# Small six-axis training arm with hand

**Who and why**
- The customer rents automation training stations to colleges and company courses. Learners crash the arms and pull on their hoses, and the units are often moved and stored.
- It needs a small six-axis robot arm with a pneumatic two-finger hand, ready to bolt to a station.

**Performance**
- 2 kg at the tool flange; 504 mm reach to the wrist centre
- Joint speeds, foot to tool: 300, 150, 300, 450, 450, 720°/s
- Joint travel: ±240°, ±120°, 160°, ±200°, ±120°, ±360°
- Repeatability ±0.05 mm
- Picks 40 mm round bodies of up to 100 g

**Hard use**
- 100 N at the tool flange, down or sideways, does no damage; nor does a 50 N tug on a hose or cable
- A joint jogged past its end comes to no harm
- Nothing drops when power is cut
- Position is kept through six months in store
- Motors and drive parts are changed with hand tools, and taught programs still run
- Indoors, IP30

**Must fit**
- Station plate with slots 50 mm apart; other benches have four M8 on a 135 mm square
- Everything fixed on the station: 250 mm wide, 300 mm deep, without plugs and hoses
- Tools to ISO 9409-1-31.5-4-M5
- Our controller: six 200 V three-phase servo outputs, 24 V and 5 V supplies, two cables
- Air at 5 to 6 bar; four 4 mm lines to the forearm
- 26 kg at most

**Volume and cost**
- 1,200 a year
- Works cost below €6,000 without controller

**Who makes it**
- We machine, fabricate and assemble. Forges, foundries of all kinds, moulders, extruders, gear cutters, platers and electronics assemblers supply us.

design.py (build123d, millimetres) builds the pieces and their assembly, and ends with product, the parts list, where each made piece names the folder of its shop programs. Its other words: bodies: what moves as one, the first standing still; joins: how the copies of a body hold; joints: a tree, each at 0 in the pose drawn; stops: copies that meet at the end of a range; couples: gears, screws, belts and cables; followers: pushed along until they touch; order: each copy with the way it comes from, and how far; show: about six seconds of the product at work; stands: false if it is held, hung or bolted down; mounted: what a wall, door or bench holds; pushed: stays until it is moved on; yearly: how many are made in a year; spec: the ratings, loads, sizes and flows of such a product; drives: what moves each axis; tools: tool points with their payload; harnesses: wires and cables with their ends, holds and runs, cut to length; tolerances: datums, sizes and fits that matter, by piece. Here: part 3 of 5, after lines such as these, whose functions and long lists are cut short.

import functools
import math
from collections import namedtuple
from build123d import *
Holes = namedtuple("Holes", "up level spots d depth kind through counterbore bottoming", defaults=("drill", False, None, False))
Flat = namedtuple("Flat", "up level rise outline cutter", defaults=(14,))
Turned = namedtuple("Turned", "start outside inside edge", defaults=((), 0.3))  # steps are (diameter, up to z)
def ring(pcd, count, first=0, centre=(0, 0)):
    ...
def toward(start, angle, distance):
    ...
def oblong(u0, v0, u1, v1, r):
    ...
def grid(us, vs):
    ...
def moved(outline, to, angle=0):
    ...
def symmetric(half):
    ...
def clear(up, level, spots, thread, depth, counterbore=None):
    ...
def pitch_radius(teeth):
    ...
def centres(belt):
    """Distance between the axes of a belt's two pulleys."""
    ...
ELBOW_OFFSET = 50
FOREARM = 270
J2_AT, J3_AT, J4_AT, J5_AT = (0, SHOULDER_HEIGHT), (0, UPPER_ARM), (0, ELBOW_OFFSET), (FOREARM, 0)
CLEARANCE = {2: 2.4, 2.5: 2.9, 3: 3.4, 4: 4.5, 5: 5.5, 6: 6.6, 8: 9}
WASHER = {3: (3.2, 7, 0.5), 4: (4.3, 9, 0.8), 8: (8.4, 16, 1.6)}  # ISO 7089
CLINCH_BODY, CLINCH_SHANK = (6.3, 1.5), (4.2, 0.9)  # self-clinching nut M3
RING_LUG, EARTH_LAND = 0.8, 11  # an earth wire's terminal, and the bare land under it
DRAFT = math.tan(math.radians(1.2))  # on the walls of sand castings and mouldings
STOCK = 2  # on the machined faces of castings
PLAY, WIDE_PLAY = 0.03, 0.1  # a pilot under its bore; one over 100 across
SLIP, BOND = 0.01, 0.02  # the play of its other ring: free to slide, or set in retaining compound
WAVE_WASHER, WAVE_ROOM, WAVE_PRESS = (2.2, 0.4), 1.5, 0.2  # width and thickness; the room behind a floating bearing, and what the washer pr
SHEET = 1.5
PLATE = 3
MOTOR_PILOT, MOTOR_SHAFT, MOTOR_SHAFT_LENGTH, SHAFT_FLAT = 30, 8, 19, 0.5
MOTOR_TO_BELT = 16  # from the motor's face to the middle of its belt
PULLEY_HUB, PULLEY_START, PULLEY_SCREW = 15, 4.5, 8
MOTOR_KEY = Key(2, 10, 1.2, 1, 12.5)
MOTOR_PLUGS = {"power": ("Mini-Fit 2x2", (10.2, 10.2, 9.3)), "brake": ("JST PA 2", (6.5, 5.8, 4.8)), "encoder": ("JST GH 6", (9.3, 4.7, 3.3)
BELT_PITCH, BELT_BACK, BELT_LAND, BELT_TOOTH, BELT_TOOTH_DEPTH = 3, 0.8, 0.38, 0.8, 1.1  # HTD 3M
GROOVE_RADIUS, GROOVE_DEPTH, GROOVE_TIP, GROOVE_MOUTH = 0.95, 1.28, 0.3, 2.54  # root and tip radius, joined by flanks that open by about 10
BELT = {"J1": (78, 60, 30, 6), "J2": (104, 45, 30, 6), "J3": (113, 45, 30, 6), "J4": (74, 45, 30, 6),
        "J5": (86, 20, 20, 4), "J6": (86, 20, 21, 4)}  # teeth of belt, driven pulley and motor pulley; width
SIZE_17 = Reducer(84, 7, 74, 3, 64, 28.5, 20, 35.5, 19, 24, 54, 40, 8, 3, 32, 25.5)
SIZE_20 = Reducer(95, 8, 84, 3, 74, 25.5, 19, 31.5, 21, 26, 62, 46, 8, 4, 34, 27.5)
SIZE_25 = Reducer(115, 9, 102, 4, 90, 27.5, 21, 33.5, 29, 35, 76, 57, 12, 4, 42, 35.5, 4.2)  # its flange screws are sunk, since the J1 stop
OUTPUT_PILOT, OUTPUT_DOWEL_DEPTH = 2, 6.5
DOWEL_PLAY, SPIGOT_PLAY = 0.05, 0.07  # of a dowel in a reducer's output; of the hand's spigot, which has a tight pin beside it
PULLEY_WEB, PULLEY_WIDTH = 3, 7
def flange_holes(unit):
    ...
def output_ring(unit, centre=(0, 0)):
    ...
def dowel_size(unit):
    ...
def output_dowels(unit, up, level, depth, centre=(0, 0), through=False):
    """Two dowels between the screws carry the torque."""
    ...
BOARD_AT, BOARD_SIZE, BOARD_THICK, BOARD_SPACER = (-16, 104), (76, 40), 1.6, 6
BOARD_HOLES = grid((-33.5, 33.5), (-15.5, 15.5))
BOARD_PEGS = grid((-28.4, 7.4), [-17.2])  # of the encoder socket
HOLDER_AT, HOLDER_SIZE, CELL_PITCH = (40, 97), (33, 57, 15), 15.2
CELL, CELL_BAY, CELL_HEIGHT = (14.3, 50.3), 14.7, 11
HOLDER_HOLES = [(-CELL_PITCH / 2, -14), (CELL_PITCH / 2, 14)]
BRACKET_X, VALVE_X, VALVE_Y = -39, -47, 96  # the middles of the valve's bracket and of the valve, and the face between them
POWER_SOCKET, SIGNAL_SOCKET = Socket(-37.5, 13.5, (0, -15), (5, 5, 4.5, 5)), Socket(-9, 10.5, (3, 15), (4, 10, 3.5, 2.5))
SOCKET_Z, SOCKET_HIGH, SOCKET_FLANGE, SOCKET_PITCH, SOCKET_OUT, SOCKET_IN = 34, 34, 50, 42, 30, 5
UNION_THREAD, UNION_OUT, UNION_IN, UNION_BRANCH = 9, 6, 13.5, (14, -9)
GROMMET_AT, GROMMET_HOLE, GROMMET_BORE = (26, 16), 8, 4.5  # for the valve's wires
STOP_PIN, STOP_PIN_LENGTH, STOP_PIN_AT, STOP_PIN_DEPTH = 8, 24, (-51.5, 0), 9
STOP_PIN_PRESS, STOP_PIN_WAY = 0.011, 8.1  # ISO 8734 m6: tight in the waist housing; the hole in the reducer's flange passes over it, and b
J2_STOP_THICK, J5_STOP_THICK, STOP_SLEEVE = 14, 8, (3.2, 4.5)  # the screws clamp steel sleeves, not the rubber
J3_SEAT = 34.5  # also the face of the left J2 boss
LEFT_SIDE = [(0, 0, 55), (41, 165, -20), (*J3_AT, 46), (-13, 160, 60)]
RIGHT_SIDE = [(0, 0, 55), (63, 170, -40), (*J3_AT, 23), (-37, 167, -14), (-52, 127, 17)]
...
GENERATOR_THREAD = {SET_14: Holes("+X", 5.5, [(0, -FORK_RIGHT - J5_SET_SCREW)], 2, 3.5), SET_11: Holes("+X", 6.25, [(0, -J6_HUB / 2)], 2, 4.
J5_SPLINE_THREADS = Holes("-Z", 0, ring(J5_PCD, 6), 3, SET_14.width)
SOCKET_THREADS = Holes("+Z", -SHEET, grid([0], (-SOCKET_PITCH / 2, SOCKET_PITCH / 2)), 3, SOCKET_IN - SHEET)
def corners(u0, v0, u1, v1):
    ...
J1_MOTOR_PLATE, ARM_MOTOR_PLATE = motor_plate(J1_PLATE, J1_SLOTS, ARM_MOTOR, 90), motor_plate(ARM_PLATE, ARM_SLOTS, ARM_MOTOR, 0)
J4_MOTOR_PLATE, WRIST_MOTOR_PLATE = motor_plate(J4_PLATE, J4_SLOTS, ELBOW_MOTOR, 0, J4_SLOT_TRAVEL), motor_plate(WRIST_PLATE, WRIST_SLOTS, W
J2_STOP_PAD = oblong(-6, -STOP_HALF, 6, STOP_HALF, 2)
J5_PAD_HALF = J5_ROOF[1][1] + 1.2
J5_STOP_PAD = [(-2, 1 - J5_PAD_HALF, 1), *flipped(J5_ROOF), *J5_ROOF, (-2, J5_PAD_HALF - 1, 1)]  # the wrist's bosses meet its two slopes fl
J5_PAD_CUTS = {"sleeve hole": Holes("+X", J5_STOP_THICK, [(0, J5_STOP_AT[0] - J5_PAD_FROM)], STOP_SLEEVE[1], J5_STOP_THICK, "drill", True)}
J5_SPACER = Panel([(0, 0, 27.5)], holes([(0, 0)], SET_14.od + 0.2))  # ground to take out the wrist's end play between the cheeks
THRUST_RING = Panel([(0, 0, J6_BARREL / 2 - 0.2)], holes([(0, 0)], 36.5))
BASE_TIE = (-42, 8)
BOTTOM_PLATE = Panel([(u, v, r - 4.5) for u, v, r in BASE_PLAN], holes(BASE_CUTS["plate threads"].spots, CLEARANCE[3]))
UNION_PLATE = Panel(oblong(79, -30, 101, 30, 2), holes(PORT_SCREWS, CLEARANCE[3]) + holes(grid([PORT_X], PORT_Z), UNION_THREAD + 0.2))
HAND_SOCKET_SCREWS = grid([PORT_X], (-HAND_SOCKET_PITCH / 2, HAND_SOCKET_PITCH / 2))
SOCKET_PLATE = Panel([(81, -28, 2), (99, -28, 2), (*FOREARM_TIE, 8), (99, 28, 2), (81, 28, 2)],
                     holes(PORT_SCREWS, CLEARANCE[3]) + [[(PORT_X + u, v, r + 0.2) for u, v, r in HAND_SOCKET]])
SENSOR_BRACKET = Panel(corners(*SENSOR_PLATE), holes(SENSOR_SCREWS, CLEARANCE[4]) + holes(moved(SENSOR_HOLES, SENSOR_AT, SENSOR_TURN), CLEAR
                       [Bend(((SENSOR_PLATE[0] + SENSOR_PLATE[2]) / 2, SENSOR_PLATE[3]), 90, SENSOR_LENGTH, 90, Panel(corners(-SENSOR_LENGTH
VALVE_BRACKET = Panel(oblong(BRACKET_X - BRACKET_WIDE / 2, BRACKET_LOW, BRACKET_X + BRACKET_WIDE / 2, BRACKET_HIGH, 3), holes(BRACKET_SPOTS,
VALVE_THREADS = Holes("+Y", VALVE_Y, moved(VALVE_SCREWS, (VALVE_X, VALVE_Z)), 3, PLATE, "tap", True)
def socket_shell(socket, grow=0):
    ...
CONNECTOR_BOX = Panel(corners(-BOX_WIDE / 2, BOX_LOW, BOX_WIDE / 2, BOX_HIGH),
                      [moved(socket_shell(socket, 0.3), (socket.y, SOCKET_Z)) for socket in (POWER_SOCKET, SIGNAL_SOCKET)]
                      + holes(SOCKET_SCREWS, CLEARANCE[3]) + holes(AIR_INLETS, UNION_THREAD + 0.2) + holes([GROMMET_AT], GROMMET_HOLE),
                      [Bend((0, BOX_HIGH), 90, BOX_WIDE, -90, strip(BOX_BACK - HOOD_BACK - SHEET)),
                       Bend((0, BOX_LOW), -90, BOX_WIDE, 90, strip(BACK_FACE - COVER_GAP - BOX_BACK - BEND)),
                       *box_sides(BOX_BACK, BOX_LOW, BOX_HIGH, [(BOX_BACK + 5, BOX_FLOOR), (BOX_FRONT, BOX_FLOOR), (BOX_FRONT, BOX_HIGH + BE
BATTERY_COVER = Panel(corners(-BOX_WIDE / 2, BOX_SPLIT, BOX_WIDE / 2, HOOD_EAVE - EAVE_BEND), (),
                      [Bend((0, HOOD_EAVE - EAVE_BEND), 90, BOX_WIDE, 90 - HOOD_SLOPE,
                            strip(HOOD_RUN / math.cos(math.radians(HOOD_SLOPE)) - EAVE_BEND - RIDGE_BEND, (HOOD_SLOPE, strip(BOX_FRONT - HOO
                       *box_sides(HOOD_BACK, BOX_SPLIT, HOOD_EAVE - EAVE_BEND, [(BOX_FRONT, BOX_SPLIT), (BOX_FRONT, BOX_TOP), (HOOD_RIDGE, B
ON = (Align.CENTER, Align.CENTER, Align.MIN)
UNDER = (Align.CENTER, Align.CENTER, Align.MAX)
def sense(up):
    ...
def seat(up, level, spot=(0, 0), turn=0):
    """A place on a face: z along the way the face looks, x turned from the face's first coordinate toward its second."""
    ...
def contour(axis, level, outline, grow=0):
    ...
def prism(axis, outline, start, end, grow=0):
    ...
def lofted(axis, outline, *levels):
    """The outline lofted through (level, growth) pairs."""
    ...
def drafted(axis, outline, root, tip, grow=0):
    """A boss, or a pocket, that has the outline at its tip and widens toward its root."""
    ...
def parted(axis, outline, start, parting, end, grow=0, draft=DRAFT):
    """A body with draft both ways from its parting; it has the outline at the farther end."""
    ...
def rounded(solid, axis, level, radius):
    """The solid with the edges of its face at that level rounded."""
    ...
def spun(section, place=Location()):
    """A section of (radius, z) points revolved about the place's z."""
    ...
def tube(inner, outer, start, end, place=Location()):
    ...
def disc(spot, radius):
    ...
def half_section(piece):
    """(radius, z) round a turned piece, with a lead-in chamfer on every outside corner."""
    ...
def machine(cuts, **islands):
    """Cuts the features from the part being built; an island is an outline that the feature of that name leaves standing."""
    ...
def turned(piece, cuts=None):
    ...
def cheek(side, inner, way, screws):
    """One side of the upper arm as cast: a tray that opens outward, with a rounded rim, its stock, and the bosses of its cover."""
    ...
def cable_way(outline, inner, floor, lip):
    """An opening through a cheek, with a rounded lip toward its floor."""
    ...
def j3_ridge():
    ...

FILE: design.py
@functools.cache
def left_arm_casting():
    """The driven side of J3, parted on its inner face."""
    floor, boss = LEFT_INNER + ARM_FLOOR, J3_SEAT - STOCK
    with BuildPart() as casting:
        add(cheek(LEFT_SIDE, LEFT_INNER, 1, LEFT_COVER_SCREWS))
        add(drafted("Y", [(*LOCK_LUG, LOCK_LUG_RADIUS), (-41, 244, 2), (-31, 261, 2)], LEFT_INNER, LEFT_INNER + LOCK_LUG_THICK))
        add(drafted("Y", [(-28, 165, 7), (-24, 187, 7), (-46, 211, 7), (-59, 184, 7), (-60, 165, 7)], floor - 1, LEFT_INNER + RIB_DEPTH + 4))  # behind the rib pockets
        add(drafted("Y", BRIDGE, LEFT_INNER, ARM_JOINT - STOCK, -0.6))
        add([drafted("Y", disc(spot, r), LEFT_INNER, boss) for spot, r in ((J3_AT, SIZE_17.od / 2 - 0.7), ((0, 0), 44))])
        add([drafted("Y", disc(spot, 6), floor - 1, J3_MOTOR_FACE + STOCK) for spot in LEFT_CUTS["plate threads"].spots])
        add(drafted("Y", J2_LUG, LEFT_INNER, J2_LUG_TIP))
        add(drafted("Y", disc(ARM_EARTH, EARTH_LAND / 2), floor - 1, ARM_EARTH_LEVEL + STOCK))
        add(drafted("Y", TOOLING_BOSS, floor - 1, TOOLING_BOSS_TOP))
        for opening in (disc((0, 0), 22), disc(J3_AT, SIZE_17.body / 2 - 3), CABLE_SLOT):
            add(lofted("Y", opening, (boss - 1, 0.4), (LEFT_INNER, 0), (floor + 1, 0.2)), mode=Mode.SUBTRACT)
        for opening, lip in ((disc((0, 0), J2_MOUTH / 2), J2_LIP), ([(u, v, r + 0.3) for u, v, r in CABLE_SLOT], CABLE_LIP)):
            add(cable_way(opening, LEFT_INNER, floor, lip), mode=Mode.SUBTRACT)
    return casting.part


def make_upper_arm_left():
    with BuildPart() as arm:
        add(left_arm_casting())
        machine(LEFT_CUTS)
    return arm.part


def arm_cover(side, way, screws):
    """A flat lid with a rounded edge, located in the rim by a lip that breaks at the screw bosses."""
    rim, face = way * ARM_RIM, way * (ARM_RIM + ARM_COVER)
    with BuildPart() as cover:
        add(lofted("Y", side, (rim, -ARM_WALL - 1), (rim - way * 2, -ARM_WALL - 1.2)))
        add(lofted("Y", side, (rim, -ARM_WALL - 2.5), (rim - way * 2, -ARM_WALL - 2.3)), mode=Mode.SUBTRACT)
        add([drafted("Y", disc(spot, COVER_BOSS + 3), rim - way * 2, rim) for spot in screws], mode=Mode.SUBTRACT)
        add(rounded(drafted("Y", side, rim, face, -COVER_INSET), "Y", face, 1.5))
        add([drafted("Y", disc(spot, CLEARANCE[3] / 2 + 0.1), face, rim) for spot in screws], mode=Mode.SUBTRACT)
    return cover.part


def make_arm_cover_left():
    return arm_cover(LEFT_SIDE, 1, LEFT_COVER_SCREWS)


def make_arm_cover_right():
    return arm_cover(RIGHT_SIDE, -1, RIGHT_COVER_SCREWS)


# ---------------------------------------------------------------- elbow
def at_side_screws(start, end, corner):
    """An outline at each screw of the side cover, between two heights over the face of its lug."""
    return [oblong(x - 5, low, x + 5, high, corner) for cut in SIDE_THREADS.values() for x, _ in cut.spots
            for low, high in [sorted(cut.level + sense(cut.up) * height for height in (start, end))]]


@functools.cache
def elbow_skin():
    """Parted on y = 0."""
    start, y, r = BLISTER
    plate, ear = J4_MOTOR_FACE + PLATE, SIZE_17.od / 2 - 0.3
    with BuildPart() as skin:
        add(rounded(parted("Y", ELBOW_SIDE, ELBOW_RIGHT, 0, ELBOW_LEFT, -0.2), "Y", ELBOW_LEFT, 2.5))
        add(spun([(0, J4_SEAT - 12), (ear, J4_SEAT - 9), (ear, ELBOW_FRONT + 5), (0, ELBOW_FRONT + 5)], seat("+X", 0, J4_AT)))  # the J4 seat stands out on the right
        add(parted("Y", oblong(ELBOW_BACK - STOCK, -60, ELBOW_FRONT + STOCK, 110, 1), -50, 0, 50), mode=Mode.INTERSECT)
        add(parted("Y", J3_HEEL, ELBOW_RIGHT, 0, ELBOW_LEFT, -0.2))
        add(spun([(0, start - 3), (r - 7, start - 3), (r - 1, start), (r, start + 3), (r, ELBOW_FRONT + 1), (0, ELBOW_FRONT + 1.8)], seat("+X", 0, (y, ELBOW_OFFSET), 180)))
        add([drafted("Y", oblong(plate - 1.5, z - 4.5, plate + 6, z + 4.5, 2), ELBOW_RIGHT + 1, LUG_TIP) for _, z in moved(J4_SLOTS, J4_MOTOR)])
        add(drafted("Y", disc(ELBOW_EARTH, EARTH_LAND / 2), ELBOW_RIGHT + 1, ELBOW_EARTH_LEVEL - STOCK))
        add([drafted("Y", outline, ELBOW_RIGHT + 1, LUG_TIP + 1.5) for outline in at_side_screws(-4, 1.5, 2)])
        add([drafted("Y", disc((0, 0), cut.d / 2 - 3), ELBOW_LEFT + 1, cut.floor + STOCK) for cut in (ELBOW_CUTS["flange relief"], ELBOW_CUTS["body relief"])], mode=Mode.SUBTRACT)
    return skin.part


@functools.cache
def elbow_room():
    """The core: open to the front, the back and the right."""
    with BuildPart() as room:
        add(prism("Y", ELBOW_ROOM, ELBOW_RIGHT + 4.5, ELBOW_LEFT - 4.5))
        add(spun([(0, J3_WALL - STOCK), (30, J3_WALL - STOCK), (36, 12), (47, J3_BOSS_RIM), (47, 50), (0, 50)], seat("+Y", 0)), mode=Mode.SUBTRACT)  # round the J3 reducer
        add(tube(0, ELBOW_HUB_D + 8, -ELBOW_HUB_SEAT - 7, 40, seat("-Y", 0)), mode=Mode.SUBTRACT)
        add(drafted("Y", disc(ELBOW_TIE, 7), 45, ELBOW_TIE_LEVEL), mode=Mode.SUBTRACT)
        add(drafted("Y", [(*ELBOW_EARTH, 5), (ELBOW_EARTH[0], ELBOW_TOP, 5)], ELBOW_RIGHT, ELBOW_RIGHT + 12), mode=Mode.SUBTRACT)
        add(tube(0, ELBOW_HUB_PILOT - 2 * STOCK, 10, 40, seat("-Y", 0)))
        add(prism("Y", SIDE_WINDOW, ELBOW_RIGHT - 5, -15))
        add(prism("X", BACK_OPENING, ELBOW_BACK - 10, -41))
        add(drafted("Y", disc(J3_ZERO_AT, 7), ELBOW_LEFT, ELBOW_LEFT - 11), mode=Mode.SUBTRACT)  # the boss of the origin hole
        add(tube(0, SIZE_17.body - 2 * STOCK, 45, ELBOW_FRONT + 10, seat("+X", 0, J4_AT)))
    return room.part


def make_elbow():
    with BuildPart() as elbow:
        add(elbow_skin())
        add(elbow_room(), mode=Mode.SUBTRACT)
        machine(ELBOW_CUTS)
    return elbow.part


def make_elbow_hub():
    return turned(ELBOW_HUB, ELBOW_HUB_CUTS)


def make_j3_liner():
    with BuildPart() as liner:
        add(turned(J3_LINER))
        with BuildSketch(Plane.XZ), Locations((J3_LINER.inside[0][0] / 2 + LINER_MOUTH, 0)):
            Rectangle(2 * LINER_MOUTH, LINER_MOUTH, align=(Align.MAX, Align.MIN))
            Circle(LINER_MOUTH, mode=Mode.SUBTRACT)
        revolve(axis=Axis.Z, mode=Mode.SUBTRACT)
    return liner.part


def back_cover_body(wall=0):
    """The outside of the elbow's back cover, or what lies a wall inside it."""
    with BuildPart() as body:
        add(prism("Y", BACK_COVER_SIDE, -50, 50, -wall))
        add(drafted("X", oblong(ELBOW_RIGHT, -20, ELBOW_LEFT, 120, 5), -20, BACK_COVER_TIP - 1, -wall - 0.5), mode=Mode.INTERSECT)
        fillet([edge for edge in body.edges() if edge.bounding_box().size.Y < 2], 3.2 - wall)
        split(bisect_by=Plane.YZ.offset(ELBOW_BACK), keep=Keep.BOTTOM)
    return body.part


def back_cover_wells():
    return [drafted("X", disc(spot, 3.4), BACK_COVER_TIP, BACK_COVER_SEAT) for spot in ELBOW_CUTS["back cover threads"].spots]


def make_elbow_back_cover():
    spots = ELBOW_CUTS["back cover threads"].spots
    with BuildPart() as cover:
        add(back_cover_body())
        add(back_cover_body(COVER_WALL).cut(*[drafted("X", [(y, z, 5.4), (y, z + way * 8, 5.4)], BACK_COVER_TIP, ELBOW_BACK) for (y, z), way in zip(spots, (-1, 1))]), mode=Mode.SUBTRACT)
        add(back_cover_wells(), mode=Mode.SUBTRACT)
        machine({"screws": clear("-X", BACK_COVER_SEAT, spots, 3, 3)})
    return cover.part


def side_cover_body(wall=0):
    """The hood over the J4 motor, or what lies a wall inside it; it flares in toward the forearm."""
    rim = ELBOW_RIGHT - COVER_GAP
    (x0, y0), (x1, y1) = SIDE_COVER_FLARE
    with BuildPart() as body:
        add(lofted("Y", SIDE_COVER_SIDE, (rim, 0.3 - wall), (SIDE_COVER_OUT - 1, -0.7 - wall)))
        add(prism("X", oblong(SIDE_COVER_OUT, SIDE_COVER_UNDER - 0.5, 0, ELBOW_TOP + 0.5, 7), -90, 90, -wall), mode=Mode.INTERSECT)
        add(prism("Z", [(BACK_COVER_TIP + 5.5, y0 + 5.5, 6), (x0 - 4, y0 + 5.5, 6), (x1 + (x1 - x0) - 6, y1 + (y1 - y0), 5), (BACK_COVER_TIP + 5.5, 0, 6)], 0, 120, -wall), mode=Mode.INTERSECT)
    return body.part


def side_cover_notch():
    """Round the J4 flange."""
    flange = SIZE_17.od / 2 + 0.8
    return spun([(0, J4_SEAT - 16), (flange, J4_SEAT - 11), (flange, ELBOW_FRONT + 2), (0, ELBOW_FRONT + 2)], seat("+X", 0, J4_AT))


def side_screw_seat(cut, x, y):
    """The hole for a sleeve, and the flat under its washer; a slide of the mould forms both."""
    wide = WASHER[3][1] / 2 + 0.3
    flat = prism("Z", [(x, y, wide), (x, ELBOW_RIGHT, wide)], *[cut.level + sense(cut.up) * height for height in (SIDE_SLEEVE, 30)])
    return flat.fuse(tube(0, STOP_SLEEVE[1] + 0.1, 0, COVER_WALL, seat(cut.up, cut.level, (x, y))))


def make_elbow_side_cover():
    rim = ELBOW_RIGHT - COVER_GAP
    with BuildPart() as cover:
        add(side_cover_body())
        add(side_cover_body(COVER_WALL), mode=Mode.SUBTRACT)
        add([prism("Y", outline, rim - 16, rim) for outline in at_side_screws(0, 1.5, 0.5)])  # pads on the lugs
        add(side_cover_notch(), mode=Mode.SUBTRACT)
        add([side_screw_seat(cut, *spot) for cut in SIDE_THREADS.values() for spot in cut.spots], mode=Mode.SUBTRACT)
    return cover.part


# ---------------------------------------------------------------- forearm
def forearm_side(back):
    high = ARM_HALF_HEIGHT
    return [(back + 1, 1 - high, 1), (CROWN_AT, CROWN - high, CROWN), (*J5_AT, NOSE), (CROWN_AT, high - CROWN, CROWN), (back + 1, high - 1, 1)]

@functools.cache
def forearm_skin():
    """A frame that is open on both sides, parted in its middle."""
    right, left = FOREARM_RIGHT - STOCK, FOREARM_LEFT + STOCK
    with BuildPart() as skin:
        add(parted("Y", forearm_side(FOREARM_BACK - STOCK), right, FOREARM_MID, left))
        add(parted("Y", FOREARM_ROOM, right, FOREARM_MID, left, draft=-DRAFT), mode=Mode.SUBTRACT)
    return skin.part


@functools.cache
def fork_gap():
    """The core between the cheeks."""
    with BuildPart() as gap:
        add(prism("Y", FORK_GAP, FORK_RIGHT - SPLINE_PAD_PROUD, FORK_LEFT))
        add(prism("Z", FORK_RIB, -ARM_HALF_HEIGHT - 2, ARM_HALF_HEIGHT + 2), mode=Mode.SUBTRACT)
        add(prism("Y", disc(J5_AT, SPLINE_PAD / 2), FORK_RIGHT - 2, FORK_RIGHT + 1.5), mode=Mode.SUBTRACT)
    return gap.part


def make_forearm():
    with BuildPart() as forearm:
        add(forearm_skin())
        add(fork_gap(), mode=Mode.SUBTRACT)
        add(prism("Y", disc(J5_AT, SPLINE_PAD / 2 + 1), FORK_RIGHT, FORK_RIGHT + 3), mode=Mode.SUBTRACT)  # back-faced for the circular spline
        machine(FOREARM_CUTS)
    return forearm.part


def forearm_cover_body(wall=0):
    """The outside of a forearm cover, or what lies a wall inside it: high over the belt, lower at the ports. It lies on z = 0."""
    high, low, (x0, x1) = COVER_HIGH - wall, COVER_LOW - wall, COVER_RAMP
    rear_edge = (FOREARM_BACK + wall + 0.3, low)
    with BuildPart() as body:
        add(rounded(lofted("Z", [(u, math.copysign(abs(v) - 11, v), 12) if r == 1 else (u, v, r) for u, v, r in forearm_side(40)], (0, -wall), (high, -wall - DRAFT * high)), "Z", high, COVER_EDGE - wall))
        with BuildSketch(Plane.XZ) as step:
            with BuildLine():
                Polyline((x1, high + 0.2), (x1, 20), (0, 20), (0, -1), (FOREARM_BACK + wall, -1), rear_edge, (x0, low))
                Spline((x0, low), (x1, high + 0.2), tangents=[(1, 0), (1, 0.06)])
            make_face()
            fillet(step.vertices().sort_by_distance((*rear_edge, 0))[0], COVER_REAR_EDGE - wall)
        extrude(amount=60, both=True, mode=Mode.SUBTRACT)
    return body.part


def port_slot():
    wide, long = PORT_SLOT
    return [(PORT_X, (wide - long) / 2, wide / 2), (PORT_X, (long - wide) / 2, wide / 2)]


def forearm_cover_wells():
    return [drafted("Z", port_slot(), COVER_HIGH, PORT_COLLAR_TIP), *[drafted("Z", disc(spot, 3.4), COVER_HIGH + 1, COVER_SEAT) for spot in FOREARM_COVER_SCREWS]]


def make_forearm_cover():
    bosses = [drafted("Z", disc(spot, 4.8), COVER_HIGH, 0) for spot in FOREARM_COVER_SCREWS]
    collar = drafted("Z", port_slot(), COVER_HIGH, PORT_COLLAR_TIP, COVER_RIB)
    rib = drafted("Z", [(FOREARM + x, 0, COVER_RIB / 2) for x in (J5_ZERO_RADIUS - WRIST_ZERO_PIN / 2, NOSE)], COVER_HIGH, COVER_GAP)
    with BuildPart() as cover:
        add(forearm_cover_body())
        add(forearm_cover_body(THIN_WALL).cut(*bosses, collar, rib), mode=Mode.SUBTRACT)
        add(forearm_cover_wells(), mode=Mode.SUBTRACT)
        machine({"screws": clear("+Z", COVER_SEAT, FOREARM_COVER_SCREWS, 3, COVER_SEAT)})
    return cover.part


def make_j4_liner():
    return turned(J4_LINER, J4_LINER_CUTS)


# ---------------------------------------------------------------- wrist
@functools.cache
def wrist_skin():
    """Barrel, bearing ring, neck and head, parted on z = 0."""
    x0, y0, x1, y1, top = WRIST_PAD
    with BuildPart() as skin:
        add(Solid.make_loft([contour("X", x, outline) for x, outline in ((5, WRIST_NECK), (HEAD_FROM - 4, WRIST_NECK), (HEAD_FROM, WRIST_HEAD), (WRIST_FACE + 4, WRIST_HEAD))], ruled=True))
        add(spun([(0, WRIST_RIGHT - 4), (WRIST_RING, WRIST_RIGHT - 4), (WRIST_RING, WRIST_RING_INNER), (WRIST_BARREL, WRIST_RING_INNER + 2.5),
                  (WRIST_BARREL, WRIST_LEFT + 4), (0, WRIST_LEFT + 4)], seat("+Y", 0)))
        add(parted("Z", oblong(-50, WRIST_RIGHT - STOCK, WRIST_FACE + STOCK, WRIST_LEFT + STOCK, 1), -40, 0, 40), mode=Mode.INTERSECT)
        add([drafted("Z", oblong(x0, y0, x1, y1, 2), root, face) for root, face in ((15, top + 1.5), (-15, -top))])
        add(drafted("Z", oblong(x0, WRIST_RIGHT - STOCK + 0.5, RING_LUG_END, WRIST_RING_INNER - 0.8, 1.5), 0, top))
    return skin.part


def wrist_room():
    """The core of the J6 bore."""
    return spun([(0, J6_SPLINE_AT + STOCK), (SET_11.od / 2 - 3, J6_SPLINE_AT + STOCK), (SET_11.od / 2 - STOCK, WRIST_FACE + 6), (0, WRIST_FACE + 6)], seat("+X", 0))


def make_wrist_housing():
    with BuildPart() as wrist:
        add(wrist_skin())
        add(wrist_room(), mode=Mode.SUBTRACT)
        machine(WRIST_CUTS)
    return wrist.part


def groove(teeth):
    """The outline of the groove on the x axis: its root, the rounded tips of the two teeth, and the open air beyond."""
    outside, half = pitch_radius(teeth) - BELT_LAND, GROOVE_MOUTH / 2
    tip = math.sqrt((outside + 0.01 - GROOVE_TIP) ** 2 - half ** 2)
    return [(outside - GROOVE_DEPTH + GROOVE_RADIUS, 0, GROOVE_RADIUS), *symmetric([(tip, -half, -GROOVE_TIP), (tip + GROOVE_TIP + 1, -half - 0.2, 1)])]


def cut_grooves(teeth, start, end, first=180):
    """The belt's grooves round the part being built."""
    with BuildSketch(Plane.XY.offset(start)) as grooves:
        with PolarLocations(0, teeth, first):
            add(Face(contour("Z", 0, groove(teeth))))
    extrude(grooves.sketch, end - start, mode=Mode.SUBTRACT)


def shaft_flats(flats):
    return {f"flat {k + 1}": Flat("+X", d / 2 - SHAFT_FLAT, SHAFT_FLAT, oblong(-6, z - FLAT_LENGTH / 2, 6, z + FLAT_LENGTH / 2, 1.6), 3) for k, (z, d) in enumerate(flats)}


def key_outline(key):
    return [(0, key.at + way * (key.length - key.width) / 2, key.width / 2) for way in (-1, 1)]


def key_seat(key, shaft):
    """Opposite the set screw's flat."""
    return {"key seat": Flat("-X", key.in_shaft - shaft / 2, key.width, key_outline(key), 1.5)}


def cut_keyway(key, shaft):
    Box(shaft / 2 + key.in_hub, key.width + 0.02, 100, align=(Align.MAX, Align.CENTER, Align.CENTER), mode=Mode.SUBTRACT)


def pulley_shaft(piece, cuts):
    """A wrist shaft with its pulley cut on its outer end."""
    end = piece.outside[-1][1]
    with BuildPart() as shaft:
        add(turned(piece, cuts))
        cut_grooves(BELT["J5"][1], end - SMALL_PULLEY_WIDTH, end)
    return shaft.part


def make_j5_input_shaft():
    return pulley_shaft(J5_SHAFT, shaft_flats(J5_SHAFT_FLATS) | key_seat(J5_KEY, SET_14.shaft))


def make_cross_shaft():
    return pulley_shaft(CROSS_SHAFT, shaft_flats(CROSS_SHAFT_FLATS))


def make_j6_input_shaft():
    return turned(J6_SHAFT, shaft_flats(J6_SHAFT_FLATS))


def make_j5_input_cap():
    return turned(J5_CAP, J5_CAP_CUTS)


def make_trunnion():
    return turned(TRUNNION, TRUNNION_CUTS)


def make_bearing_retainer():
    return turned(RETAINER, RETAINER_CUTS)


def make_clamp_disc():
    return turned(CLAMP_DISC, CLAMP_DISC_CUTS)


def make_tool_flange():
    return turned(TOOL_FLANGE, TOOL_FLANGE_CUTS)


def make_nose_plate():
    with BuildPart() as plate:
        add(turned(NOSE_PLATE))
        machine(NOSE_PLATE_CUTS, outline=WRIST_HEAD)
    return plate.part


# ---------------------------------------------------------------- reducer pulleys; z = 0 is the end of the input shaft
def pulley_blank(unit, teeth):
    top = PULLEY_WIDTH - PULLEY_WEB
    return Turned(-PULLEY_WEB, [(2 * (pitch_radius(teeth) - BELT_LAND), top)], [(unit.bore + 0.6, 0), (unit.hub, top)])


def pulley_cuts(unit):
    return {"screws": clear("-Z", -PULLEY_WEB, ring(unit.hub_pcd, 6), 2.5, PULLEY_WEB)}


def reducer_pulley(unit, teeth):
    with BuildPart() as pulley:
        add(turned(pulley_blank(unit, teeth), pulley_cuts(unit)))
        cut_grooves(teeth, -PULLEY_WEB, PULLEY_WIDTH - PULLEY_WEB)
    return pulley.part


def make_j1_pulley():
    return reducer_pulley(SIZE_25, BELT["J1"][1])


def make_j2_pulley():
    return reducer_pulley(SIZE_20, BELT["J2"][1])


def make_elbow_pulley():
    return reducer_pulley(SIZE_17, BELT["J3"][1])


# ---------------------------------------------------------------- hand
TONGUE_PLAN = oblong(-TONGUE[0] / 2, -TONGUE[1] / 2, TONGUE[0] / 2, TONGUE[1] / 2, 1)


def make_hand_adapter():
    with BuildPart() as adapter:
        add(turned(HAND_ADAPTER))
        machine(HAND_ADAPTER_CUTS, tongue=TONGUE_PLAN)
    return adapter.part


def make_left_finger():
    """A tip in front for pistons and springs, a hollow behind for the 40 mm cylinder bodies."""
    with BuildPart() as finger:
        add(prism("Z", FINGER_PLAN, FINGER_FROM, FINGER_TO))
        machine(FINGER_CUTS)
    return finger.part


def make_right_finger():
    with BuildPart() as finger:
        add(make_left_finger())
        mirror(about=Plane.YZ, mode=Mode.REPLACE)
    return finger.part


# ---------------------------------------------------------------- sheet pieces
def panel_face(panel):
    if all(len(corner) == 3 for corner in panel.outline):
        rim = contour("Z", 0, panel.outline)
    else:
        rim = Wire.make_polygon(panel.outline)
    return Face(rim, [contour("Z", 0, hole) for hole in panel.holes])


def folded(panel, thick, place=Location()):
    """The solids of a panel, of its bends, and of the panels beyond them."""
    solids = [Solid.extrude(panel_face(panel), (0, 0, thick)).moved(place)]
    for bend in panel.bends:
        edge = place * Pos(*bend.at) * Rot(0, 0, bend.out - 90)
        pivot = 2 * thick if bend.angle > 0 else -thick
        across = Face(Wire.make_polygon([(x * bend.width / 2, 0, z) for x, z in ((-1, 0), (1, 0), (1, thick), (-1, thick))]))
        solids.append(Solid.revolve(across, abs(bend.angle), Axis((0, 0, pivot), (bend.angle, 0, 0))).moved(edge))
        solids += folded(bend.panel, thick, edge * Pos(0, 0, pivot) * Rot(bend.angle, 0, 0) * Pos(0, 0, -pivot))
    return solids


def clinch_holes(spots):
    return Holes("+Z", SHEET, spots, CLINCH_SHANK[0], SHEET, "drill", True)


def sheet(panel, thick=SHEET, nuts=()):
    with BuildPart() as part:
        add(folded(panel, thick))
        if nuts:
            machine({"nuts": clinch_holes(nuts)})
    return part.part


def make_bottom_plate():
    return sheet(BOTTOM_PLATE, nuts=[BASE_TIE])


def make_connector_box():
    return sheet(CONNECTOR_BOX)


def make_battery_cover():
    return sheet(BATTERY_COVER)


def make_valve_bracket():
    with BuildPart() as bracket:
        add(folded(VALVE_BRACKET, PLATE, seat("-Y", VALVE_Y)))
        machine({"threads": VALVE_THREADS})
    return bracket.part


def make_sensor_bracket():
    return sheet(SENSOR_BRACKET)


def make_union_plate():
    return sheet(UNION_PLATE)


def make_socket_plate():
    return sheet(SOCKET_PLATE, nuts=[*HAND_SOCKET_SCREWS, FOREARM_TIE])


def make_thrust_ring():
    return sheet(THRUST_RING)


def make_j1_motor_plate():
    return sheet(J1_MOTOR_PLATE, PLATE)


def make_arm_motor_plate():
    return sheet(ARM_MOTOR_PLATE, PLATE)


def make_j4_motor_plate():
    return sheet(J4_MOTOR_PLATE, PLATE)


def make_wrist_motor_plate():
    return sheet(WRIST_MOTOR_PLATE, PLATE)


def make_j2_stop_pad():
    with BuildPart() as pad:
        add(drafted("Z", J2_STOP_PAD, 0, J2_STOP_THICK, -DRAFT * J2_STOP_THICK))
        add(tube(0, STOP_SLEEVE[1], 0, J2_STOP_THICK), mode=Mode.SUBTRACT)
    return pad.part


def make_j3_stop_pad():
    with BuildPart() as pad:
        add(lofted("Y", J3_SADDLE, *[(y, DRAFT * (y - ELBOW_LEFT)) for y in (RIGHT_INNER, ARM_JOINT - J3_PAD_PLAY)]))
        add(j3_ridge(), mode=Mode.SUBTRACT)
    return pad.part


def make_j5_stop_pad():
    with BuildPart() as pad:
        add(prism("Z", J5_STOP_PAD, -1, J5_PAD_LENGTH + 1))
        add(lofted("X", oblong(-2 * J5_PAD_HALF, 0, 2 * J5_PAD_HALF, J5_PAD_LENGTH, 1), *[(x, -DRAFT * x) for x in (0, 2 * J5_STOP_THICK)]), mode=Mode.INTERSECT)
        machine(J5_PAD_CUTS)
    return pad.part


def make_j5_spacer():
    return sheet(J5_SPACER, WRIST_RIGHT - FORK_RIGHT)


# ---------------------------------------------------------------- bought: servo motors; z = 0 is the mounting face
def motor_square(motor, corner):
    return oblong(-motor.square / 2, -motor.square / 2, motor.square / 2, motor.square / 2, corner)


def motor_sockets(motor, axial):
    """The mouths of its sockets: in the tail, or in the side."""
    cap = -motor.winding - motor.brake
    if axial:
        return {name: seat("-Z", cap - motor.encoder, spot) for name, spot in zip(MOTOR_PLUGS, ((-4, 6), (7.5, 6), (0, -7)))}
    return {name: seat("-X", -wide / 2, (y, cap + z)) for name, (wide, y, z) in zip(MOTOR_PLUGS, ((motor.square, -4, 6), (motor.square, 7, 6), (motor.cap, 0, -4)))}


def cut_socket(place, size):
    with Locations(place):
        Box(*size, align=UNDER, mode=Mode.SUBTRACT)


def cut_motor_sockets(motor, axial, *names):
    for name in names:
        cut_socket(motor_sockets(motor, axial)[name], MOTOR_PLUGS[name][1])


def make_motor_stator(motor):
    with BuildPart() as stator:
        add(prism("Z", motor_square(motor, 4), -7, 0))
        add(prism("Z", motor_square(motor, 15), -motor.winding, -7))
        Cylinder(MOTOR_PILOT / 2, 2.5, align=ON)
        add([tube(0, MOTOR_SHAFT + 0.1, -motor.winding, 3), tube(0, 19, 4 - motor.winding, -8)], mode=Mode.SUBTRACT)
        machine({"threads": MOTOR_THREADS[motor]})
    return stator.part


def make_motor_brake(motor, axial=False):
    with BuildPart() as brake:
        add(prism("Z", motor_square(motor, 16), -motor.winding - motor.brake, -motor.winding))
        add([tube(0, MOTOR_SHAFT + 0.1, -200, 0), tube(0, 25, -motor.winding - 6, -motor.winding - 3)], mode=Mode.SUBTRACT)
        if not axial:
            cut_motor_sockets(motor, axial, "power", "brake")
    return brake.part


def make_motor_encoder(motor, axial=False):
    top, r = -motor.winding - motor.brake, motor.cap / 2
    with BuildPart() as encoder:
        add(rounded(prism("Z", disc((0, 0), r) if axial else [(0, 0, r), (2 - r, 6, 2), (2 - r, -6, 2)], top - motor.encoder, top), "Z", top - motor.encoder, 1.5))
        add([tube(0, MOTOR_SHAFT + 0.1, top - 5, top), tube(0, 23, top - 7, top - 4)], mode=Mode.SUBTRACT)
        cut_motor_sockets(motor, axial, *MOTOR_PLUGS if axial else ["encoder"])
    return encoder.part


def make_motor_rotor(motor):
    cap = -motor.winding - motor.brake
    with BuildPart() as rotor:
        add(tube(0, MOTOR_SHAFT, cap - 6, MOTOR_SHAFT_LENGTH))
        add([tube(0, 18, 5 - motor.winding, -9), tube(0, 24, -motor.winding - 5.5, -motor.winding - 3.5), tube(0, 22, cap - 6, cap - 5)])  # magnets, brake disc, code disc
        with Locations((MOTOR_SHAFT - SHAFT_FLAT, 0, PULLEY_START)):
            Box(MOTOR_SHAFT, MOTOR_SHAFT, MOTOR_SHAFT_LENGTH, align=ON, mode=Mode.SUBTRACT)
        machine(key_seat(MOTOR_KEY, MOTOR_SHAFT))
    return rotor.part


def make_motor_pulley(belt):
    _, _, teeth, width = belt
    over, low, high = 2 * (pitch_radius(teeth) - BELT_LAND), MOTOR_TO_BELT - (width + 1) / 2, MOTOR_TO_BELT + (width + 1) / 2
    with BuildPart() as pulley:
        add(tube(MOTOR_SHAFT, over, low, high))
        cut_grooves(teeth, low, high, 0)
        add([tube(MOTOR_SHAFT, over + 4, low - 0.8, low), tube(MOTOR_SHAFT, over + 4, high, high + 0.8), tube(MOTOR_SHAFT, PULLEY_HUB, PULLEY_START, low)])
        machine({"set screw": PULLEY_THREAD})
        cut_keyway(MOTOR_KEY, MOTOR_SHAFT)
    return pulley.part


def make_belt(belt):
    """In place round its pulleys: the driven one at the origin, the motor's along x."""
    teeth, driven, driver, width = belt
    r1, r2, span = pitch_radius(driven), pitch_radius(driver), centres(belt)
    loop = [(0, 0, r1), (span, 0, r2)]
    lean = math.asin((r1 - r2) / span)
    wrap, run = r1 * (math.pi / 2 + lean), span * math.cos(lean)

    def along(s, out):
        """The point s along the pitch line from the back of the driven pulley, and out beyond it."""
        side, s = (1, s) if s <= teeth * BELT_PITCH / 2 else (-1, teeth * BELT_PITCH - s)
        if s < wrap:
            u, v = toward((0, 0), 180 - math.degrees(s / r1), r1 + out)
        elif s < wrap + run:
            u, v = toward(toward((0, 0), 90 - math.degrees(lean), r1 + out), -math.degrees(lean), s - wrap)
        else:
            u, v = toward((span, 0), math.degrees((teeth * BELT_PITCH / 2 - s) / r2), r2 + out)
        return u, side * v, -width / 2

    tooth = [(-1, 0), (-0.85, 0.6), (-0.4, 1), (0.4, 1), (0.85, 0.6), (1, 0)]
    inside = [along(k * BELT_PITCH + s * BELT_TOOTH, -BELT_LAND - depth * BELT_TOOTH_DEPTH) for k in range(teeth) for s, depth in tooth]
    with BuildPart() as part:
        extrude(Face(contour("Z", -width / 2, loop, BELT_BACK), [Wire.make_polygon(inside)]), width, dir=(0, 0, 1))
    return part.part


# ---------------------------------------------------------------- bought: closed hollow reducers; z = 0 is the flange's seat
def reducer_threads(unit):
    """Those of the output, and those of the input shaft."""
    return Holes("+Z", unit.output, output_ring(unit), unit.face_thread, 2 * unit.face_thread), Holes("-Z", -unit.input, ring(unit.hub_pcd, 6), 2.5, 5.6)


def reducer_dowels(unit):
    """The dowels are pressed into the link and slide into these holes, so that no press force goes through the crossed roller bearing."""
    return output_dowels(unit, "+Z", unit.output, OUTPUT_DOWEL_DEPTH + 0.5)._replace(d=dowel_size(unit) + DOWEL_PLAY)


def make_reducer_housing(unit):
    with BuildPart() as housing:
        add(spun(half_section(Turned(-unit.depth, [(unit.body - PLAY, 0), (unit.od, unit.flange), (unit.body, unit.output - OUTPUT_PILOT - 1)],
                                     [(unit.shaft + 0.2, 2), (unit.face + 0.2, unit.output - OUTPUT_PILOT - 1)], 0.6))))
        machine({"screws": flange_holes(unit)})
        if unit is SIZE_25:
            machine({"stop pin": Holes("+Z", unit.flange, [STOP_PIN_AT], STOP_PIN_WAY, unit.flange, "ream", True)})
    return housing.part


def make_reducer_output(unit):
    return turned(Turned(2.2, [(unit.face - PLAY, unit.output)], [(unit.shaft + 0.2, unit.output)], 0.4), {"threads": reducer_threads(unit)[0], "dowels": reducer_dowels(unit)})


def make_reducer_input(unit):
    return turned(Turned(-unit.input, [(unit.hub, -unit.depth - 0.2), (unit.shaft, unit.output + 1)], [(unit.bore, unit.output + 1)]), {"threads": reducer_threads(unit)[1]})


# ---------------------------------------------------------------- bought: the wrist's gear sets; z = 0 is the circular spline's seat, the cup stands on it
def make_circular_spline(gear):
    if gear is SET_14:
        return turned(Turned(0, [(gear.od - BOND, gear.width)], [(J5_CAP_PILOT, 1.5), (gear.teeth + 0.1, gear.width)]), {"threads": J5_SPLINE_THREADS})
    return turned(Turned(0, [(gear.od, gear.width)], [(gear.teeth + 0.1, gear.width)]), {"screws": clear("+Z", gear.width, ring(gear.pcd, 6, 30), 2.5, gear.width)})


def make_flexspline(gear):
    r, wall, lip, boss = gear.teeth / 2 - 0.1, 0.4, gear.width - CAM_WIDTH, gear.boss / 2
    with BuildPart() as cup:
        with BuildSketch(Plane.XZ):
            Polygon((r, lip), (r, gear.length - 1.3), (r - 1, gear.length - 0.3), (boss, gear.length - 0.3), (boss, gear.length), (gear.bore / 2, gear.length),
                    (gear.bore / 2, gear.length - gear.boss_thick), (boss, gear.length - gear.boss_thick), (boss, gear.length - 0.3 - wall),
                    (r - 1.2, gear.length - 0.3 - wall), (r - wall, gear.length - 1.5), (r - wall, lip), align=None)
        revolve(axis=Axis.Z)
        machine({"screws": clear("+Z", gear.length, ring(gear.boss_pcd, 6), gear.boss_thread, gear.boss_thick),
                 "dowels": Holes("+Z", gear.length, CUP_DOWELS[gear], gear.dowel, gear.boss_thick, "ream", True)})
    return cup.part

def make_wave_generator(gear):
    cam, race = gear.teeth - 1.2, 0.41 * gear.teeth
    steps = Turned(-0.5, [(12, gear.width - CAM_WIDTH), (cam, gear.width), (11, 13)], [(gear.shaft, 13)]) if gear is SET_14 else Turned(-J6_HUB, [(12.5, 0.3), (cam, gear.width)], [(gear.shaft, gear.width)])
    with BuildPart() as generator:
        add(turned(steps, {"set screw": GENERATOR_THREAD[gear]}))
        if gear is SET_14:
            cut_keyway(J5_KEY, gear.shaft)
        add(tube(2 * race - 1.8, 2 * race + 1.8, gear.width - 2, gear.width), mode=Mode.SUBTRACT)
        with Locations((0, 0, gear.width - 2)), PolarLocations(race, 23):
            Cylinder(1.1, 1.5, align=ON)
    return generator.part


def make_mitre_gear():
    """Straight bevel teeth at 45 degrees; the cones' apex is the origin."""
    pitch = MITRE_MODULE * MITRE_TEETH / 2
    cone, pressure = pitch * math.sqrt(2), math.radians(20)
    inner = 1 - MITRE_FACE / cone

    def back(height, scale=1):
        return (pitch + height / math.sqrt(2)) * scale, (pitch - height / math.sqrt(2)) * scale

    def flank(height, side, scale):
        roll = math.acos(min(cone * math.cos(pressure) / (cone + height), 1))
        half = (math.pi * MITRE_MODULE / 2 - MITRE_BACKLASH) / (2 * cone) + math.tan(pressure) - pressure - math.tan(roll) + roll
        r, z = back(height, scale)
        return r, side * (cone + height) * half * scale, z

    heights = [MITRE_MODULE * h for h in (-1.5, -0.8, -0.4, 0, 0.5, 1)]
    tooth = Solid.make_loft([Wire.make_polygon([flank(h, 1, s) for h in heights] + [flank(h, -1, s) for h in heights[::-1]]) for s in (0.995, inner + 0.005)], ruled=True)
    root = -1.25 * MITRE_MODULE
    with BuildPart() as gear:
        add(spun([(SET_11.shaft / 2, back(2 * root, inner)[1]), back(2 * root, inner), back(root, inner), back(root), back((MITRE_HUB / 2 - pitch) * math.sqrt(2)),
                  (MITRE_HUB / 2, MITRE_BACK), (SET_11.shaft / 2, MITRE_BACK)]))
        with PolarLocations(0, MITRE_TEETH):
            add(tooth)
        machine({"set screw": MITRE_THREAD})
    return gear.part


# ---------------------------------------------------------------- bought: bearings and seal, standing on z = 0
def race(bearing):
    return bearing[0] + 0.32 * (bearing[1] - bearing[0])


def make_inner_ring(bearing):
    return turned(Turned(0, [(race(bearing), bearing[2])], [(bearing[0], bearing[2])], 0.2))


def make_outer_ring(bearing):
    """With its balls or rollers, behind seals that lie a little deeper."""
    bore, outside, width = bearing
    with BuildPart() as outer:
        add(turned(Turned(0, [(outside, width)], [(outside + bore - race(bearing), width)], 0.2)))
        add(tube(race(bearing) + 0.1, outside - 1, 0.3, width - 0.3))
    return outer.part


def make_wave_washer(bearing):
    """Three waves behind the bearing's outer ring, flattened where they bear."""
    (wide, thick), outside = WAVE_WASHER, bearing[1] / 2 - 0.25

    def across(angle):
        low = bearing[2] - WAVE_PRESS + (WAVE_ROOM + WAVE_PRESS - thick) * min(max(0.5 - 0.7 * math.cos(math.radians(3 * angle)), 0), 1)
        return Wire.make_polygon([(*toward((0, 0), angle, r), z) for r, z in corners(outside - wide, low, outside, low + thick)])

    with BuildPart() as washer:
        with PolarLocations(0, 3):
            add(Solid.make_loft([across(angle) for angle in (0, 15, 25, 35, 45, 75, 85, 95, 105, 120)], ruled=True))
    return washer.part


def make_flange_seal():
    lip, rim, width = SEAL[0] / 2 - SEAL_SQUEEZE, SEAL[1] / 2 + SEAL_SQUEEZE, SEAL[2]
    with BuildPart() as seal:
        with BuildSketch(Plane.XZ):
            Polygon((rim - 1, 0), (rim - 0.3, 0), (rim, 0.3), (rim, width), (lip + 0.5, width), (lip, 1.6), (lip + 0.7, 1), (lip + 1.3, width - 1), (rim - 1, width - 1), align=None)
        revolve(axis=Axis.Z)
    return seal.part


# ---------------------------------------------------------------- bought: electrics and air
def make_machine_socket(kind):
    """It comes on the harness and goes through the wall from inside; z = 0 is the wall's outer face."""
    floor, (columns, rows, across, along) = SOCKET_OUT - 12, kind.field
    with BuildPart() as socket:
        add(prism("Z", oblong(-kind.half - 1.5, -SOCKET_FLANGE / 2, kind.half + 1.5, SOCKET_FLANGE / 2, 3), -SOCKET_IN, -SHEET))
        add(rounded(prism("Z", socket_shell(kind), -SHEET, SOCKET_OUT), "Z", SOCKET_OUT, 0.6))
        add(prism("Z", socket_shell(kind, -1.5), floor, SOCKET_OUT), mode=Mode.SUBTRACT)
        with Locations((*kind.key, floor)):
            Box(2.5, 3.5, SOCKET_OUT - floor - 1, align=ON)
        with Locations((0, 0, SOCKET_OUT - 5)):
            Box(2 * kind.half, 8, 2.5, mode=Mode.SUBTRACT)  # windows for the plug's two latches
        with Locations((0, 0, floor)), GridLocations(across, along, columns, rows):
            if kind is POWER_SOCKET:
                Cylinder(0.8, 7, align=ON)
            else:
                Box(1.2, 1.2, 7, align=UNDER, mode=Mode.SUBTRACT)
        machine({"threads": SOCKET_THREADS})
    return socket.part


def make_hand_socket():
    """Twelve ways, with a plug on each side; its flange lies on the plate, at z = 0."""
    with BuildPart() as socket:
        add(prism("Z", HAND_SOCKET, -HAND_SOCKET_IN, COVER_LOW - SHEET))
        add(prism("Z", [(0, -HAND_SOCKET_PITCH / 2 - 2, 5), (0, HAND_SOCKET_PITCH / 2 + 2, 5)], 0, 2))
        for mouth in (Pos(0, 0, COVER_LOW - SHEET), seat("-Z", -HAND_SOCKET_IN)):
            cut_socket(mouth, (5.6, 14.6, 5))
        machine({"screws": clear("+Z", 2, grid([0], (-HAND_SOCKET_PITCH / 2, HAND_SOCKET_PITCH / 2)), 3, 2)})
    return socket.part


def make_union(elbow=False):
    """A bulkhead union for 4 mm tube; z = 0 is the outer face of the plate."""
    with BuildPart() as union:
        add(turned(Turned(-UNION_IN, [(8.6, -SHEET - 2.5), (10.6, -SHEET), (UNION_THREAD, 3.5), (7.6, UNION_OUT)])))
        if elbow:
            add(tube(0, 8.2, 0, UNION_BRANCH[0], seat("+X", 0, (0, UNION_BRANCH[1]))))
            add([tube(0, 2.5, -1, UNION_BRANCH[0], seat("+X", 0, (0, UNION_BRANCH[1]))), tube(0, 3, UNION_BRANCH[1] - 2, UNION_OUT)], mode=Mode.SUBTRACT)
        else:
            Hole(1.5)
    return union.part


def make_hose_elbow():
    """Its stem goes into an outlet, whose mouth is z = 0."""
    branch, top = seat("+X", 0, (0, HOSE_ELBOW_HEIGHT)), HOSE_ELBOW_HEIGHT + HOSE_ELBOW / 2 + 1
    with BuildPart() as elbow:
        add(rounded(tube(0, HOSE_ELBOW, 0, top), "Z", top, 1))
        add([tube(0, 3, -10, 0), tube(0, HOSE_ELBOW - 0.6, 0, HOSE_ELBOW_LENGTH - 2.5, branch), tube(0, 5.5, 0, HOSE_ELBOW_LENGTH, branch),
             tube(0, HOSE_ELBOW, HOSE_ELBOW_LENGTH - 1.5, HOSE_ELBOW_LENGTH, branch)])
        add([tube(0, 2, -10, HOSE_ELBOW_HEIGHT), tube(0, 3, -2, HOSE_ELBOW_LENGTH, branch)], mode=Mode.SUBTRACT)
    return elbow.part


def make_union_nut():
    with BuildPart() as nut:
        with BuildSketch():
            RegularPolygon(5.5, 6, major_radius=False)
            Circle(UNION_THREAD / 2, mode=Mode.SUBTRACT)
        extrude(amount=2.5)
    return nut.part


def make_outlet_nut():
    """Round, for a tubular key: the outlets stand too close for hexagons."""
    with BuildPart() as nut:
        add(tube(UNION_THREAD, 11, 0, 3.5))
        with Locations((0, 0, 2.5)):
            Box(11, 1.5, 1, align=ON, mode=Mode.SUBTRACT)
    return nut.part


def make_gripper_fitting():
    return turned(Turned(-3, [(3, 0), (6.5, FITTING_LENGTH - 3), (5, FITTING_LENGTH - 1.5), (7.5, FITTING_LENGTH)], [(1.2, 3), (3, FITTING_LENGTH)], 0.2))


def make_grommet():
    return turned(Turned(-SHEET - 1.5, [(GROMMET_HOLE + 3, -SHEET), (GROMMET_HOLE, 0), (GROMMET_HOLE + 3, 1.5)], [(GROMMET_BORE, 1.5)], 0.4))


def make_tie_mount():
    wide, long, high = TIE_MOUNT
    with BuildPart() as mount:
        add(prism("Z", oblong(-wide / 2, -long / 2, wide / 2, long / 2, 2.5), 0, high))
        with Locations((0, 0, TIE_FOOT)):
            Box(6.2, long, high, align=ON, mode=Mode.SUBTRACT)
        with Locations((0, 0, high - 2.7)):
            Box(wide, 3, 1.5, align=ON, mode=Mode.SUBTRACT)  # the tie's tunnel
        Hole(CLEARANCE[3] / 2)
    return mount.part


def make_spacer(length):
    with BuildPart() as spacer:
        with BuildSketch():
            RegularPolygon(2.75, 6, major_radius=False)
        extrude(amount=length)
        Cylinder(1.5, SPACER_THREAD, align=UNDER)
        with Locations((0, 0, length)):
            Cylinder(1.5, SPACER_THREAD, align=UNDER, mode=Mode.SUBTRACT)
    return spacer.part


def make_battery_board():
    with BuildPart() as board:
        with BuildSketch():
            Rectangle(*BOARD_SIZE)
            with Locations(*BOARD_HOLES):
                Circle(1.6, mode=Mode.SUBTRACT)
            with Locations(*BOARD_PEGS):
                Circle(1.65 / 2, mode=Mode.SUBTRACT)
        extrude(amount=BOARD_THICK)
    return board.part


def make_cell_holder():
    with BuildPart() as holder:
        Box(*HOLDER_SIZE, align=ON)
        for x in (-CELL_PITCH / 2, CELL_PITCH / 2):
            add([prism("Y", outline, -CELL[1] / 2, CELL[1] / 2) for outline in (disc((x, CELL_HEIGHT + (CELL_BAY - CELL[0]) / 2), CELL_BAY / 2), [(x, z, CELL[0] / 2 - 0.35) for z in (CELL_HEIGHT, 30)])], mode=Mode.SUBTRACT)
        machine({"screws": clear("+Z", 8, HOLDER_HOLES, 3, 8, 8 - TIE_FOOT)})
    return holder.part


def make_cell():
    return turned(Turned(0, [(CELL[0], CELL[1] - 1.2), (5.1, CELL[1])], (), 0.4))


def make_valve():
    """The body of the 5/2 valve; z = 0 lies on the bracket, and the spool runs along y."""
    with BuildPart() as valve:
        Box(VALVE_WIDE, VALVE_LONG, VALVE_THICK, align=ON)
        chamfer(valve.edges().filter_by(Axis.Y), 0.8)
        with BuildSketch(Plane.XY.offset(VALVE_THICK)), Locations((VALVE_FIELD_AT, 0)):
            RectangleRounded(*VALVE_FIELD, 1.5)
        extrude(amount=-VALVE_FIELD_DEPTH, mode=Mode.SUBTRACT)
        machine({"front ports": VALVE_FRONT, "rear ports": VALVE_REAR, "screws": clear("+Z", VALVE_THICK, VALVE_SCREWS, 3, VALVE_THICK)})
    return valve.part


def make_valve_cap():
    """It closes the spool's bore at z = 0; the slotted manual override lies in the back of its post."""
    rear, (post, high) = -VALVE_WIDE / 2, PILOT_POST
    override = seat("-X", rear, (0, OVERRIDE_AT))
    with BuildPart() as cap:
        with BuildSketch(Plane.XZ) as side:
            Polygon((rear, 0), (-rear, 0), (-rear, PILOT_CAP), (rear + post, PILOT_CAP), (rear + post, high), (rear, high), align=None)
            fillet(side.vertices().group_by(Axis.Y)[-1], 2.5)
        extrude(amount=VALVE_THICK / 2, both=True)
        chamfer(cap.faces().filter_by(Axis.Y).edges(), 0.6)
        add(tube(OVERRIDE - 2, OVERRIDE, -1.5, 0, override), mode=Mode.SUBTRACT)
        cut_socket(override, (OVERRIDE - 1, 0.8, 1))
    return cap.part


def make_valve_coil():
    """Its winding lies a little back between two cheeks."""
    wide, thick, high = COIL_SIZE
    with BuildPart() as coil:
        with BuildSketch(Plane.XY, Plane.XY.offset(high - 3)):
            RectangleRounded(wide, thick, 1)
        extrude(amount=3)
        with BuildSketch():
            RectangleRounded(wide - 1, thick - 1, 3.5)
        extrude(amount=high)
        machine({"plug thread": COIL_THREAD})
    return coil.part


def coil_plug_mouth():
    return seat("-X", -COIL_SIZE[0] / 2 - COIL_PLUG_NOSE[1], (0, COIL_PLUG / 2))


def make_coil_plug():
    """It sits on the coil's end, and its lead leaves to the rear."""
    nose, long = COIL_PLUG_NOSE
    with BuildPart() as plug:
        with BuildSketch():
            RectangleRounded(*COIL_SIZE[:2], 2)
        extrude(amount=COIL_PLUG)
        fillet(plug.edges().group_by(Axis.Z)[-1], 0.6)
        add(spun([(0, -long), (nose / 2, -long), (nose / 2, -long / 2), (nose / 2 - 0.7, 0), (0, 0)], coil_plug_mouth()))
        machine({"screw": Holes("+Z", COIL_PLUG, COIL_THREAD.spots, CLEARANCE[2], COIL_PLUG, "drill", True, (4.4, COIL_PLUG - COIL_PLUG_GRIP))})
    return plug.part


def add_hexagon(start):
    with BuildSketch(Plane.XY.offset(start)) as hexagon:
        RegularPolygon(FITTING_HEXAGON[0] / 2, 6, major_radius=False)
    extrude(hexagon.sketch, FITTING_HEXAGON[1])


def push_in_branch(d, length):
    """A fitting's barrel along z, with the neck and the collar of its release ring."""
    return Turned(0, [(d - 0.6, length - 2.5), (d - 3, length - 1.5), (d, length)])


def make_silencer():
    with BuildPart() as silencer:
        Cylinder(SILENCER / 2, SILENCER_LENGTH, align=ON)
        fillet(silencer.edges().group_by(Axis.Z)[-1], 2)
        add_hexagon(0)
        Cylinder(VALVE_PORT / 2, VALVE_STUD, align=UNDER)
        add(tube(0, 4, -VALVE_STUD, SILENCER_LENGTH - 2), mode=Mode.SUBTRACT)
    return silencer.part


def supply_branch():
    return seat("+X", 0, (0, SUPPLY_ELBOW_HEIGHT))


def make_supply_elbow():
    """Its body swivels on the threaded stud; z = 0 is the valve's face."""
    top = SUPPLY_ELBOW_HEIGHT + SUPPLY_ELBOW / 2 + 1.5
    with BuildPart() as elbow:
        add(rounded(tube(0, SUPPLY_ELBOW, FITTING_HEXAGON[1], top), "Z", top, 1.5))
        add_hexagon(0)
        Cylinder(VALVE_PORT / 2, VALVE_STUD, align=UNDER)
        add(spun(half_section(push_in_branch(SUPPLY_ELBOW, SUPPLY_ELBOW_LENGTH)), supply_branch()))
        add([tube(0, 4, -VALVE_STUD, SUPPLY_ELBOW_HEIGHT), tube(0, SUPPLY_TUBE - 1, -3, SUPPLY_ELBOW_LENGTH, supply_branch())], mode=Mode.SUBTRACT)
    return elbow.part


def throttle_branch():
    return Pos(THROTTLE_SWIVEL) * Rot(0, -THROTTLE_TILT, 0)


def make_flow_control():
    """A banjo on a hollow screw, with a slotted needle in its head and a swivelling outlet at its side; z = 0 is the valve's face."""
    needle, side = THROTTLE_HEIGHT + FITTING_HEXAGON[1] + 2, seat("-Y", 0, (0, THROTTLE_SWIVEL[2]))
    with BuildPart() as control:
        add(turned(Turned(-VALVE_STUD, [(VALVE_PORT, 0), (THROTTLE, THROTTLE_HEIGHT), (5, needle)])))
        add_hexagon(THROTTLE_HEIGHT)
        add([tube(0, 7, 0, -THROTTLE_SWIVEL[1], side), spun(half_section(push_in_branch(HOSE_ELBOW, HOSE_ELBOW_LENGTH)._replace(start=-HOSE_ELBOW / 2)), throttle_branch())])
        add([tube(0, 3, -VALVE_STUD, THROTTLE_SWIVEL[2] + 2), tube(0, 2, 0, -THROTTLE_SWIVEL[1], side), tube(0, 3, -2, HOSE_ELBOW_LENGTH, throttle_branch())], mode=Mode.SUBTRACT)
        cut_socket(Pos(0, 0, needle), (6, 0.8, 1.2))
    return control.part


def make_light_sensor():
    with BuildPart() as sensor:
        Box(*SENSOR_SIZE, align=ON)
        fillet(sensor.edges().filter_by(Axis.Z), 2)
        with Locations(SENSOR_CLAMP_AT):
            Box(*SENSOR_CLAMP, align=ON, mode=Mode.SUBTRACT)
        add(tube(0, 7, 0, SENSOR_TAIL, seat("-Y", -SENSOR_SIZE[1] / 2, (0, SENSOR_SIZE[2] / 2))))
        machine({"screws": clear("+Z", SENSOR_SIZE[2], SENSOR_HOLES, 3, SENSOR_SIZE[2], SHEET)})
    return sensor.part


def make_light_guide_clamp():
    with BuildPart() as clamp:
        with Locations(SENSOR_CLAMP_AT):
            Box(*SENSOR_CLAMP, align=ON)
    return clamp.part


def make_fibre_head():
    """Screws into a finger; its sleeve ends just inside the underside."""
    thread, length, hexagon = FIBRE_HEAD
    with BuildPart() as head:
        with BuildSketch():
            RegularPolygon(3.5, 6, major_radius=False)
        extrude(amount=hexagon)
        add(turned(Turned(FINGER_FROM - FINGER_TO + 1, [(3, -length), (thread, 1)])))
    return head.part


GRIPPER_PLAN = oblong(-GRIPPER_WIDE / 2, -GRIPPER_THICK / 2, GRIPPER_WIDE / 2, GRIPPER_THICK / 2, 1.5)


def make_gripper_body():
    with BuildPart() as body:
        add(prism("Z", GRIPPER_PLAN, HAND_ADAPTER_LENGTH, GRIPPER_GUIDE))
        add(prism("Z", TONGUE_PLAN, HAND_ADAPTER_LENGTH, HAND_ADAPTER_LENGTH + TONGUE[2] + 0.5, 0.02), mode=Mode.SUBTRACT)
        add([prism("Z", disc((way * SWITCH_GROOVE_AT[0], SWITCH_GROOVE_AT[1]), SWITCH_GROOVE / 2), HAND_ADAPTER_LENGTH, GRIPPER_GUIDE) for way in (-1, 1)], mode=Mode.SUBTRACT)
        machine({"screws": clear("+Y", GRIPPER_THICK / 2, GRIPPER_SCREWS, 3, GRIPPER_THICK, 3.2), "ports": GRIPPER_PORTS, "guide threads": GUIDE_THREADS})
    return body.part
